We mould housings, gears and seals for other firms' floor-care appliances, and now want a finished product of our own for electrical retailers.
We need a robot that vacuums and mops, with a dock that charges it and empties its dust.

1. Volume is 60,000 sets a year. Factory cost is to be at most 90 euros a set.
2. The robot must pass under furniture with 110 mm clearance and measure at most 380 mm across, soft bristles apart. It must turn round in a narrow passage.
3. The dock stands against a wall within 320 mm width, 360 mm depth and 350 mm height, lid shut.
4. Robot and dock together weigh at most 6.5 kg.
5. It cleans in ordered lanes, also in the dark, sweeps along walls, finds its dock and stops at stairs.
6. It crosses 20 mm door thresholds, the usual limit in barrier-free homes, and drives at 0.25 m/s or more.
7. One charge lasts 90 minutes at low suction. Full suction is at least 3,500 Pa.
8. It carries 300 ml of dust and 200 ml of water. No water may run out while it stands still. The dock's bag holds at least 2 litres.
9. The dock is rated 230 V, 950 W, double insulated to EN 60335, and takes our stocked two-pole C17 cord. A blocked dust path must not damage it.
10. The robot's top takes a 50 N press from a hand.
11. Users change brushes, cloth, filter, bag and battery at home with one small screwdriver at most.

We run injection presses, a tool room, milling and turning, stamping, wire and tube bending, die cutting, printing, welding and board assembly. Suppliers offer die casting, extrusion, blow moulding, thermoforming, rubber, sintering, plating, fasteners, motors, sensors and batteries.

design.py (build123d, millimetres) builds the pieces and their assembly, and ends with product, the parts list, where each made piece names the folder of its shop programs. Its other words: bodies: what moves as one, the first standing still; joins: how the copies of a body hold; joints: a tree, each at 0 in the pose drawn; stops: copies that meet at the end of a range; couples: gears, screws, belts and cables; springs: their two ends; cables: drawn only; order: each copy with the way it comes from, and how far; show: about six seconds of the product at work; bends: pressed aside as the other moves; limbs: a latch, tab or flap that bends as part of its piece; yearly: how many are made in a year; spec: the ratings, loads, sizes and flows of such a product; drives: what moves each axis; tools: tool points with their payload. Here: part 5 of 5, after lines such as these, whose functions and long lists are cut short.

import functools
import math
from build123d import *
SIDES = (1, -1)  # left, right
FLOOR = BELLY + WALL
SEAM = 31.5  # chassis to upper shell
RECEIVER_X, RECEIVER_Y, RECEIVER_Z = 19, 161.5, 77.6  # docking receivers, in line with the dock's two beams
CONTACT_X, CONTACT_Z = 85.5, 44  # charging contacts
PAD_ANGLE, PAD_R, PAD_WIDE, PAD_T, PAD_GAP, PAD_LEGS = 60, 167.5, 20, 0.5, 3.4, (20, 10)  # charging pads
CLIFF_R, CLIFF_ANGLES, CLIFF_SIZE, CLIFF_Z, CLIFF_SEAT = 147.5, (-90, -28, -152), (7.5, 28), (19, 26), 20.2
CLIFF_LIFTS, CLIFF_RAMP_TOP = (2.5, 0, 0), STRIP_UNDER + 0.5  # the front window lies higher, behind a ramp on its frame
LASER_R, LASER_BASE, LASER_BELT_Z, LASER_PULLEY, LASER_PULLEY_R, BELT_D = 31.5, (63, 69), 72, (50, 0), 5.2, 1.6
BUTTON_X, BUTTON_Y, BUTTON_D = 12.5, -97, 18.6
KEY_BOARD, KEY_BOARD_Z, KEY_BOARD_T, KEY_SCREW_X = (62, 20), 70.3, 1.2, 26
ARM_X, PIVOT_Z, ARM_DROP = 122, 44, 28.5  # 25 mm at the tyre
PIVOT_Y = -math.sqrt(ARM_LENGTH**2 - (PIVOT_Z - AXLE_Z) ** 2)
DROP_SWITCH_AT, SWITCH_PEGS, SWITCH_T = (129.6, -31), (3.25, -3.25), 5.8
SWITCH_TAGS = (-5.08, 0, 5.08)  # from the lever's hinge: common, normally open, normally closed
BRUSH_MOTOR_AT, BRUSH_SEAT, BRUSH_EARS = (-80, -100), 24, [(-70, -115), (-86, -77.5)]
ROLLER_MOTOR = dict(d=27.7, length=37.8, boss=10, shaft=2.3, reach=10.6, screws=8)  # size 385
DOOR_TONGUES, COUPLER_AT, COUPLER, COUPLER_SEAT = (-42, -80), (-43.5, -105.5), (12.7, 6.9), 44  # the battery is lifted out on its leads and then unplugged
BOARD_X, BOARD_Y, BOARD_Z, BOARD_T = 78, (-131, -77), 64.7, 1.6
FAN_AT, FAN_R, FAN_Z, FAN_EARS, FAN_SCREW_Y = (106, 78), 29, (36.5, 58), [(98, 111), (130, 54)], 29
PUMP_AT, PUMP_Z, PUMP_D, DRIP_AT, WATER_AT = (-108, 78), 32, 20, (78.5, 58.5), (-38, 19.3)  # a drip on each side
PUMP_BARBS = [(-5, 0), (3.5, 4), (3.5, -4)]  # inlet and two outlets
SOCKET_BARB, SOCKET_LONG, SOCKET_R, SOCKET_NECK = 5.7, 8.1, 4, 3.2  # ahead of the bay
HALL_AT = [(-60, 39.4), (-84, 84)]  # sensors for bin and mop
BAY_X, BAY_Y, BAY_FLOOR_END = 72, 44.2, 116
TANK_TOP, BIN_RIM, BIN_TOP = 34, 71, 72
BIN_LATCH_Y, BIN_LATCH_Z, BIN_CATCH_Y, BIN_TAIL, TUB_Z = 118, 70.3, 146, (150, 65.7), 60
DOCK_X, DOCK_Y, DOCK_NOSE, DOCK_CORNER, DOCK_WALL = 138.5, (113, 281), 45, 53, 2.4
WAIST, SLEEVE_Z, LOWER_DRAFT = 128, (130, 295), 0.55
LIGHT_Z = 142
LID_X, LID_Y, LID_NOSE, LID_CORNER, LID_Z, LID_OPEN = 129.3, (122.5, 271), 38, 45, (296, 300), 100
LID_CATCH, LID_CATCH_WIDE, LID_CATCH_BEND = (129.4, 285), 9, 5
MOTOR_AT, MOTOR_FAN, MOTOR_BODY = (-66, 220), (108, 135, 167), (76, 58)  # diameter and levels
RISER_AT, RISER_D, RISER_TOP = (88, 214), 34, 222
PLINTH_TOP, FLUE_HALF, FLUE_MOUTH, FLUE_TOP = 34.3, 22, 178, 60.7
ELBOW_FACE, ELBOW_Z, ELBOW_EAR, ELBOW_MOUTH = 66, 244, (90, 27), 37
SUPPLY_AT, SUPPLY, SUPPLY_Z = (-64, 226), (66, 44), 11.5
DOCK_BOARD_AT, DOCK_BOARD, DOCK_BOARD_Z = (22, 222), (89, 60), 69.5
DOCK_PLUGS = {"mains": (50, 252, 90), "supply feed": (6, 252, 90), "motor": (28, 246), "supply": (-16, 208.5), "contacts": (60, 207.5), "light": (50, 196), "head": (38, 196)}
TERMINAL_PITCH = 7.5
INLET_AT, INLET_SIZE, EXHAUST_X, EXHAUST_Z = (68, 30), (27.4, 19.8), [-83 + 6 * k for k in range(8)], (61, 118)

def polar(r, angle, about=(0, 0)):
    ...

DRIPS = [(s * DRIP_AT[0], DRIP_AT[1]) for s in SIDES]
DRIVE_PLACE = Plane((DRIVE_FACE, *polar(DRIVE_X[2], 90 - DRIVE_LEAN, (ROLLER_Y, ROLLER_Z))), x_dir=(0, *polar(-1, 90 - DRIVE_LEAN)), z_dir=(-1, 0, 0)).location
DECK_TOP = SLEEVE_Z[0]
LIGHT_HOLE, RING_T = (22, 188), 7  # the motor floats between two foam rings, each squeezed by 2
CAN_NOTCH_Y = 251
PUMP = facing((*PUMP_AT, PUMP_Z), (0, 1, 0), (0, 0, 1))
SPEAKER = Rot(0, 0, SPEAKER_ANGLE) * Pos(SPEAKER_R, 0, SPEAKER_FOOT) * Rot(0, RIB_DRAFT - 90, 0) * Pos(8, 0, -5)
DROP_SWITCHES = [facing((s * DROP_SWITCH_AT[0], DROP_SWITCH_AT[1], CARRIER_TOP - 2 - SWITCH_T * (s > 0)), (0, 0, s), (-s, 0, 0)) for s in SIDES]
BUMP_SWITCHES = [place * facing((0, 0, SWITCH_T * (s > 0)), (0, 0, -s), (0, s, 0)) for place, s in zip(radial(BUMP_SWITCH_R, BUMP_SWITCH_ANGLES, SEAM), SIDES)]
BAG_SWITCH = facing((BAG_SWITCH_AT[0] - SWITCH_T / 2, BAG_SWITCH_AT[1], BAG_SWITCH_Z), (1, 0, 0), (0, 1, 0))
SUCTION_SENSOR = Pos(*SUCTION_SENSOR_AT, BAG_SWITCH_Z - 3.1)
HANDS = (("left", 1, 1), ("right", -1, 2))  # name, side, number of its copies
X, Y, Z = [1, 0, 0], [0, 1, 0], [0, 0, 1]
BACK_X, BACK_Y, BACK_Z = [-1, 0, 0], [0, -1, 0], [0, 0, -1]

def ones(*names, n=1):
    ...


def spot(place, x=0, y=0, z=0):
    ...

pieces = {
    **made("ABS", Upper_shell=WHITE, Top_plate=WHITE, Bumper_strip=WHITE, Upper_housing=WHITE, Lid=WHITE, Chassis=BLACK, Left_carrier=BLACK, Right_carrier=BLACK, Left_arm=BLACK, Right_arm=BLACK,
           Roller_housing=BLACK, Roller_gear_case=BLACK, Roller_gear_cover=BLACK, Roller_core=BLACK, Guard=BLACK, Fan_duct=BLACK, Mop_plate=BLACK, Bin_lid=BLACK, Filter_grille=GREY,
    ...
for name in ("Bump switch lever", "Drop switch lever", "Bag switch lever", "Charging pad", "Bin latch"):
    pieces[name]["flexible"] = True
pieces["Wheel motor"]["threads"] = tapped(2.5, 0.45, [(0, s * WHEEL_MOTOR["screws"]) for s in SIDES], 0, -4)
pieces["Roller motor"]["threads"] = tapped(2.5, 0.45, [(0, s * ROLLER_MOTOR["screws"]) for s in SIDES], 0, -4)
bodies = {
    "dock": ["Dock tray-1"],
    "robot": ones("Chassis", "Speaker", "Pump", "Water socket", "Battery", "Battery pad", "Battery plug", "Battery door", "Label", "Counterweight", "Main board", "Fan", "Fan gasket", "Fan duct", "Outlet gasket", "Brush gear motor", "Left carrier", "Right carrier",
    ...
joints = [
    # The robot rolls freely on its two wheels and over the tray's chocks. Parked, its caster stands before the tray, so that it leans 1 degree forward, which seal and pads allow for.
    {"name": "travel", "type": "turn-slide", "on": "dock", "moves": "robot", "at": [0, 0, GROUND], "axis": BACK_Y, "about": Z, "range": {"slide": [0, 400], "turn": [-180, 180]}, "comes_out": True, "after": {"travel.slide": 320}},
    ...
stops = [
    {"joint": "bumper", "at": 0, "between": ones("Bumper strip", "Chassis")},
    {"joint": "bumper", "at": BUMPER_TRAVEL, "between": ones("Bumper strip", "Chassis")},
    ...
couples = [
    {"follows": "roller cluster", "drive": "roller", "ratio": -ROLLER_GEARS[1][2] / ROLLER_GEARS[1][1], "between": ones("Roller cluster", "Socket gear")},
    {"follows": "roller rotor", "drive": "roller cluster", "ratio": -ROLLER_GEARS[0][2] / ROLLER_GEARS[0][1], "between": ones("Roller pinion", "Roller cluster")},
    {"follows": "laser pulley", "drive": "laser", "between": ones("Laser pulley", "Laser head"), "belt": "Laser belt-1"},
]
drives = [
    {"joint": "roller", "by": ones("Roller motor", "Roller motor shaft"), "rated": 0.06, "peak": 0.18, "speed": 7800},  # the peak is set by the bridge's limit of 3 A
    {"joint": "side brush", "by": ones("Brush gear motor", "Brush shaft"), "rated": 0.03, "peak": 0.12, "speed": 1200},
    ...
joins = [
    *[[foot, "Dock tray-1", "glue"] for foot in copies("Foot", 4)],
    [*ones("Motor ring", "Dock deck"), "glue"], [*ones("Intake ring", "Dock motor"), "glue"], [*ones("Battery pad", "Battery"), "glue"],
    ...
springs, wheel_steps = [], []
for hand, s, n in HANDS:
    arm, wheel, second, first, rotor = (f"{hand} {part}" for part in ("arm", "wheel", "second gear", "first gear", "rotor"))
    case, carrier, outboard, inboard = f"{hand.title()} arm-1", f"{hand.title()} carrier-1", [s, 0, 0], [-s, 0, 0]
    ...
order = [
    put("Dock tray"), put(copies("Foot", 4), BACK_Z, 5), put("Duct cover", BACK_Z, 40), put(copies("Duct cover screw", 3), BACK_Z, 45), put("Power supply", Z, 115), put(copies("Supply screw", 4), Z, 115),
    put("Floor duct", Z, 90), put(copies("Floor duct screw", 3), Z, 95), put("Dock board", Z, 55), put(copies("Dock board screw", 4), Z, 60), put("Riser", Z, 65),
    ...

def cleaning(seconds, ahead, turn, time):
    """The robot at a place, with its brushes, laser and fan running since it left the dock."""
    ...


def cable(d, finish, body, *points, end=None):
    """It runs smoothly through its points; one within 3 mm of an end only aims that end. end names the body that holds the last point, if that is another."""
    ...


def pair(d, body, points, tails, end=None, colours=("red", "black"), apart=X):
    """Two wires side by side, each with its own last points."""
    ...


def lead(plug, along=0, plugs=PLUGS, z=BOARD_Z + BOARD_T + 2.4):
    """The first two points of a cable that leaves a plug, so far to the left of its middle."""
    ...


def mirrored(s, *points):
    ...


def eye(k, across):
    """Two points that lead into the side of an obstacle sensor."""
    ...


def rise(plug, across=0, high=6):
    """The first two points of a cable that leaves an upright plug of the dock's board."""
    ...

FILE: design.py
# Robot, all through the main board:
#   14.4 V, 6 A (8 A fuse), from the battery through a MOSFET that a key or the dock's voltage closes and the controller holds; switched off, the robot draws 0.06 mA:
#     wheel motors by two DRV8870 bridges, 0.5 A each, limited to 1.6 A ("wheel" plugs, with encoder and drop switch);
#     roller 1 A by a third, limited to 3 A ("roller"); side brush 0.2 A by a MOSFET and a resettable fuse ("right sensors"); the controller reads both currents and stops a jammed brush;
#     fan 3 A, with its own driver ("fan")
#   5 V, 1.5 A, from a TPS5430: laser scanner ("laser"), pump by a MOSFET ("pump"), speaker by a PAM8302 ("right shell")
#   3.3 V, 0.5 A, from an AMS1117: controller, Wi-Fi module, gyroscope, buttons; obstacle sensors ("eyes"), cliff sensors and bump switches ("sensors" plugs), Hall switches ("pump"), docking receivers ("shell" plugs)
#   20 V, 1.2 A, from the charging pads ("shell" plugs): a CN3704 charges at 1 A to 16.8 V, trickles a flat pack and watches its thermistor, all without the controller
#   Shorted windings brake the wheels. A button, a bump, a cliff or a dropped wheel makes the controller switch the drives off.
#   The leads of laser, buttons and shell are plugged with the top held 100 mm up, and that of the obstacle sensors through the open front, before the bumper goes on.
# Dock: 230 V, 4.2 A (6.3 A fuse), from the inlet: the motor by a 16 A relay with a snubber ("motor"), and the power supply
#   20 V, 1.2 A, from that: relay coil, three coded beacons, and the contacts by a MOSFET, once a probe current has found the robot's resistor; 5 V: controller, status light ("light"), suction sensor ("head")
#   The relay's coil runs through the bag switch ("head"), so the motor cannot start without a bag; too little suction (an open lid) or too much (a full bag, a clog) stops it.
#   The leads of motor, light and sensors are plugged with the head held 100 mm up.
RIBBON, HARNESS, HOSE, MAINS = "grey plastic", "black plastic", "clear", ("brown", "blue")
PUMP_FORK, SPEAKER_FORK, SHELL_FORK = (-93, 46, 58), (-98, 56, 65), (102, 122, 62)  # where the harnesses part
ROLLER_TAGS = [spot(DRIVE_PLACE, s * ROLLER_MOTOR["d"] / 3, 0, -ROLLER_MOTOR["length"] - 4) for s in SIDES]
INLET_BARB, RIGHT_BARB, LEFT_BARB = [[spot(PUMP, *at, z) for z in (16, 18)] for at in PUMP_BARBS]
DRIP_ENDS = [[(x, y, FLOOR + z) for z in (6, 4)] for x, y in DRIPS]
DOCK_LEVEL = DOCK_BOARD_Z + BOARD_T + 3.5
HEAD_FORK = (LIGHT_HOLE[0] + 2, LIGHT_HOLE[1] + 2, DECK_TOP + 12)
cables = [
    *pair(1.6, "robot", [*lead("battery"), (-63, -65, 65), (-68, -64, 55), (-68, -76, 48), (-66.5, -92, 52), (-63.5, -103, 57), (-55, -106, 60)],  # the thermistor's lead runs with these
          [[(COUPLER_AT[0] + s * 3, COUPLER_AT[1], COUPLER_SEAT + z) for z in (9, 6)] for s in SIDES]),
    *pair(1.6, "robot", [], [[*way, *[(COUPLER_AT[0] + s * 3, COUPLER_AT[1], COUPLER_SEAT - z) for z in (20.5, 18.5)]] for s, way in zip(SIDES, (  # from the pack's far end, so that it comes out on them
        [(-54, -28, 16.5), (-55.6, -32, 16), (-55.6, -60, 16), (-55.6, -94, 16), (-51.5, -102, 16.2), (-43.5, -104.5, 18)], [(-56.4, -28, 18.3), (-57.6, -32, 17.6), (-57.8, -60, 17.6), (-57.6, -94, 17.6), (-55.5, -103, 17.8), (-49, -106, 19.5)]))]),
    *pair(1.3, "robot", [*lead("roller"), (-41, -45, 66), (-40, -20, 64.5), (-29, 3, 58)], [[(x + 2, y - 2, z), (x, y, z)] for x, y, z in ROLLER_TAGS], end="float"),
    *pair(1.6, "robot", [*lead("laser"), (38, -68, 62), (40, -67, 47), (50, -63, 32), (63, -49, 27), (58, -32, 27), (40, -30, 28), (27, -42, 38), (26, -52, 53), (26, -52, LASER_BASE[0])], [[], []]),

    *pair(1.2, "robot", [*lead("buttons"), (12, -72, 63), (13, -67, 47), (15, -51, 34), (11, -34, 30), (0, -30, 30), (-6, -42, 31), (-4, -60, 42), (0, -72, 56), (0, -73.8, 66), (0, -79, 72.4), (0, BUTTON_Y + KEY_BOARD[1] / 2, 72.9)], [[], []]),
    cable(1.6, RIBBON, "robot", *lead("eyes", 2), (7, -142, 64), *eye(0, -1)),
    cable(1.6, RIBBON, "robot", *lead("eyes", -2), (-7, -142, 64), *eye(1, 1)),
    cable(1.6, RIBBON, "robot", *eye(0, 1)[::-1], (45, -133, 56), (70, -119, 54), (94, -106, 56), *eye(2, -1)),
    cable(1.6, RIBBON, "robot", *eye(1, -1)[::-1], (-45, -133, 56), (-70, -121, 54), (-94, -107, 56), *eye(3, 1)),
    cable(1.6, RIBBON, "robot", *eye(3, -1)[::-1], (-127, -80, 58), (-139, -76, 58), (-143.5, -62, 58), *eye(4, 1)),
    cable(1.6, RIBBON, "robot", *lead("left sensors", -1), (60, -138, 63), (59, -134, 54), (48, -129, 49), (28, -135, 47), (9, -145, 42), (0, -CLIFF_R, 33), (0, -CLIFF_R, CLIFF_Z[1] + CLIFF_LIFTS[0])),
    *pair(1, "robot", [*lead("right sensors", 3.5), (-59, -139, 64.5), (-62, -130, 60.5), (-74, -113, 60.5)], [[(x, -105, 59), (x, -101.4, 57)] for x in (BRUSH_MOTOR_AT[0] + 8, BRUSH_MOTOR_AT[0] - 8)]),
    cable(2.6, HARNESS, "robot", *lead("fan"), (89, -94, 65), (91, -76, 62), (91, -55, 61), (91, 15, 56), (88, 42, 48), (*polar(FAN_R, -120, FAN_AT), 47)),
    cable(2, HARNESS, "robot", *lead("left shell"), (91, -79, 67), (94.5, -55, 65.5), (94, 30, 66), (100, 47, 68), (122, 52, 68), (132, 78, 66), (120, 106, 64), SHELL_FORK),
    cable(2.4, HARNESS, "robot", *lead("right shell"), (-91, -80, 67), (-94.3, -55, 65.5), (-94.4, -10, 65.5), (-94.4, 36, 65.5), SPEAKER_FORK),
    cable(2, HARNESS, "robot", SPEAKER_FORK, (-102, 72, 64), (-108, 104, 64), *mirrored(-1, SHELL_FORK)),
    *pair(1, "robot", [SPEAKER_FORK, (-109, 61, 61)], [[spot(SPEAKER, s * 2, -10.5, z) for z in (12, 2.9)] for s in SIDES], apart=Z),
    cable(2.4, HARNESS, "robot", *lead("pump"), (-89, -95, 66), (-92, -76, 62), (-94, -55, 61), (-94.4, -10, 61), (-94.4, 28, 61), PUMP_FORK),
    *pair(1, "robot", [PUMP_FORK, (-98, 51, 50)], [[(-103 - 5 * (s < 0), 50, PUMP_Z + s * 6 + 2), spot(PUMP, s * 6, 0, -23)] for s in SIDES]),
    cable(1.4, RIBBON, "robot", PUMP_FORK, (-85, 62, 57), (-78, 78, 50), (-78, 86, 30), (-79, 85, 21), (HALL_AT[1][0] + 3, HALL_AT[1][1], FLOOR + 1)),
    cable(1.4, RIBBON, "robot", PUMP_FORK, (-85, 42, 53), (-74, 39.8, 49), (-66, 42, 41), (-64, 40.5, 28), (HALL_AT[0][0] - 3.5, HALL_AT[0][1], FLOOR + 1)),
    cable(4, HOSE, "robot", (WATER_AT[0] - 6, BAY_Y - SOCKET_BARB, WATER_AT[1]), (-52, 38.5, 22), (-63, 37.5, 34), (-76, 38.5, 39), (-87, 50, 40), (-87, 75, 33), (-85, 98, 27), (-88.5, 108.5, 27), (-96.5, 112.5, 27), (-104.5, 109.5, 27), (PUMP_AT[0], 101, 27), *INLET_BARB[::-1]),
    cable(4, HOSE, "robot", *RIGHT_BARB, (-104, 100, 35.5), (-100.5, 108, 36), (-92, 111, 37), (-83.5, 107.5, 38), (-80, 99, 39), (-81, 73, 42), (-79, 62, 38), (*DRIPS[1], 28), *DRIP_ENDS[1]),
    cable(4, HOSE, "robot", *LEFT_BARB, (-112, 100, 35.7), (-109, 109, 38), (-101, 112.5, 43), (-92, 109, 46), (-88, 100, 47), (-88, 70, 46), (-86, 49, 45), (-76, 38.8, 44), (-62, 38, 40), (-47, 38.5, 30), (-20, 38.7, 28), (20, 38.7, 28), (48, 38.5, 30),
          (63, 38, 38), (74, 38.8, 44), (79.5, 47, 45), (79, 56, 39), (*DRIP_AT, 29), *DRIP_ENDS[0]),
    *pair(1.8, "dock", [], [[(INLET_AT[0] + s * 7, DOCK_Y[1] - 23.5, INLET_AT[1]), (INLET_AT[0] + s * 7, 249, 36), (INLET_AT[0] + s * 5, 251, 52), (59 + s * 4, 263, 66),
                             *lead("mains", -s * TERMINAL_PITCH / 2, DOCK_PLUGS, DOCK_LEVEL)[::-1]] for s in SIDES], colours=MAINS),
    *pair(1.8, "dock", [], [[*rise("motor", s * 4, 11), (32 + s * 3, 246, 100), (50, 247 - s * 1.1, 110), (76, 251 - s * 1.1, 104), (88 + s * 1.1, 260, 110), (72, 268 + s * 1.1, 118), (40, 268 + s * 1.1, 114), (10, 262 + s * 1.1, 106),
                             (-6, CAN_NOTCH_Y + s * 1.1, 119), *[(x, CAN_NOTCH_Y + s, WAIST - 1.05) for x in (-22, -28, -34)], *tail] for s, tail in zip(SIDES, (
        [(-40, 254, 126), (-50, 260, 120), (-64, 263, 104), (-78, 260, 78), (-86, 246, 62), (-93, 234, 64), (MOTOR_AT[0] - 28, MOTOR_AT[1] + 7, 65)],
        [(-38, 251.5, 125), (-41, 254.5, 118), (-43, 256.5, 102), (-44, 255, 78), (-43, 246, 63), (-39, 234, 64), (MOTOR_AT[0] + 28, MOTOR_AT[1] + 7, 65)]))], colours=MAINS),
    *pair(1.6, "dock", [], [[*lead("supply feed", -s * TERMINAL_PITCH / 2, DOCK_PLUGS, DOCK_LEVEL), (3 + s * 3, 261 + s, 69), (s - 9, 262 + s, 56), (s - 24, 256 + s, 44), (s - 33, 241, 36), (-34.5, 226 + s * 3, 28), (-34.5, 226 + s * 3, SUPPLY_Z + 10)] for s in SIDES], colours=MAINS),
    *pair(1.3, "dock", [*rise("supply"), (-18, 203, 87), (-25, 191, 83), (-29, 187, 66), (-36, 192, 47), (-60, 204, 39), (-86, 214, 37)], [[(-93.5, 226 + s * 3, 28), (-93.5, 226 + s * 3, SUPPLY_Z + 10)] for s in SIDES]),
    cable(1.3, "red plastic", "dock", *rise("contacts", 1), (63, 204, 86), (72, 192, 84), (83, 188.5, 66), (CONTACT_X, 190, 54), (CONTACT_X, 190, CONTACT_Z + 1.75), end="left contact"),
    cable(1.3, "black plastic", "dock", *rise("contacts", -1), (60, 202, 86), (54, 184, 88), (20, 181, 88), (-20, 181, 88), (-34, 180, 64), (-46, 185, 47), (-66, 194, 45), (-78, 202, 44.5), (-CONTACT_X, 197, CONTACT_Z), (-CONTACT_X, 191, CONTACT_Z), end="right contact"),
    *pair(1, "dock", [*rise("light"), (52, 198, 92), (59, 212, 102), (46, 229, 106), (14, 230, 104), (-4, 214, 100), (6, 196, 103), (19, 186, 118), (19, 185, 134), (18, 165, 143), (8, 134, LIGHT_Z)],
          [[(s * 1.27, 124, LIGHT_Z), (s * 1.27, DOCK_Y[0] + DOCK_WALL + 5, LIGHT_Z)] for s in SIDES]),
    cable(2, HARNESS, "dock", *rise("head"), (42, 199, 96), (56, 210, 113), (48, 230, 120), (14, 232, 118), (-6, 216, 112), (8, 201, 109), (23, 191, 118), HEAD_FORK),
    *pair(1, "dock", [HEAD_FORK], [[spot(SUCTION_SENSOR, s * 3, 0, z) for z in (-12, -5)] for s in SIDES]),
    *pair(1, "dock", [HEAD_FORK, (34, 198, 151), (52, 211, 152)], [[spot(BAG_SWITCH, x, y, SWITCH_T / 2) for y in (-11, -4.9)] for x in SWITCH_TAGS[:2]]),
]
for hand, s, n in HANDS:
    cables += [
        cable(2.6, HARNESS, "robot", *lead(f"{hand} wheel", -2 * s), *mirrored(s, (91, -113, 65), (94, -97, 56), (90.5, -80, 46), (89.2, -70, PIVOT_Z), (89.2, PIVOT_Y - 10.7, PIVOT_Z)), end=f"{hand} arm"),
        *pair(0.8, "robot", [*lead(f"{hand} wheel", 7 * s), *mirrored(s, (93, -101, 71), (94, -70, 71.5), (92, -32, 71), (98, -20, 69.6), (112, -17, 69.4))],
              [[spot(DROP_SWITCHES[n - 1], x, y, SWITCH_T / 2) for y in (-9, -4.8)] for x in SWITCH_TAGS[:2]], apart=Z),
        cable(1.6, RIBBON, "robot", *lead(f"{hand} sensors", s), *mirrored(s, (63, -140, 63), (68, -132, 51), (81, -123, 46), (104, -102, 42), (120, -85, 35), (126, -77, 29.5), (127, -75.4, CLIFF_Z[1]))),
        *pair(1, "robot", [*lead(f"{hand} sensors", 3.5 * s), *mirrored(s, (68, -138, 62), (80, -127, 49))], [[spot(BUMP_SWITCHES[n - 1], x, -4.2, 2.9 - s * up) for up in (3, 0.6)] for x in SWITCH_TAGS[:2][::s]]),
        cable(1.4, RIBBON, "robot", *mirrored(s, SHELL_FORK, (96, 126, 72), *[(*polar(158, a), RECEIVER_Z) for a in (58, 66, 74, 79)], (RECEIVER_X + 2.5, RECEIVER_Y - 2, RECEIVER_Z))),  # hot melt holds it up in the rim
        cable(1.2, "red plastic" if s > 0 else "black plastic", "robot", *mirrored(s, SHELL_FORK, (95, 129, 53), (84, 137, 43), (*polar(PAD_R - PAD_GAP, PAD_ANGLE), SEAM + 8))),
    ]

product = {
    "name": "Robot vacuum and mop with self-emptying dock",
    "yearly": 60000,
    "pieces": pieces,
    "bodies": bodies,
    "joins": joins,
    "joints": joints,
    "limbs": [
        {"name": "bin latch", "of": "Bin latch-1", "box": [[-14, BIN_LATCH_Y + 5, 60], [14, 170, 80]], "at": [0, BIN_LATCH_Y + 5, BIN_LATCH_Z + 0.8], "axis": BACK_X, "range": [0, 5]},
        {"name": "lid catch", "of": "Lid-1", "box": [[-8, LID_CATCH[0] - 3, 278], [8, LID_CATCH[0] + 2, LID_Z[0] - 0.3]], "at": [0, LID_CATCH[0] - 1, LID_Z[0] - 0.3], "axis": BACK_X, "range": [0, LID_CATCH_BEND]},
    ],
    "bends": [ones("Throat seal", "Bin"), ones("Port seal", "Bin"), ones("Inlet seal", "Bag collar"), ones("Bag switch lever", "Bag collar")],
    "stops": stops,
    "couples": couples,
    "springs": springs,
    "drives": drives,
    "tools": [{"on": "Bin-1", "at": [0, 100, TANK_TOP], "payload_kg": 0.35}],  # water and dust
    "cables": cables,
    "order": order,
    "show": [
        cleaning(1.6, 340, 0, 1.8), cleaning(0.9, 340, 90, 2.7), cleaning(0.9, 340, 0, 3.6), cleaning(1.6, 0, 0, 5.4),
        {"move": {"dock fan": 1440}, "seconds": 0.4}, {"move": {"lid catch": LID_CATCH_BEND}, "seconds": 0.1}, {"move": {"lid": LID_OPEN}, "seconds": 0.7}, {"move": {"lid": 0}, "seconds": 0.6}, {"move": {"lid catch": 0}, "seconds": 0.1},
    ],
    "spec": {
        "grams": 5500, "size": [None, None, 300], "volts": 230, "watts": 950,
        "flows": [{"of": "air", "in": [0, FLUE_MOUTH + 2, CONTACT_Z], "out": [ELBOW_FACE + 4, RISER_AT[1], ELBOW_Z], "bore": 20}],  # from the dock's port to its bag
    },
}
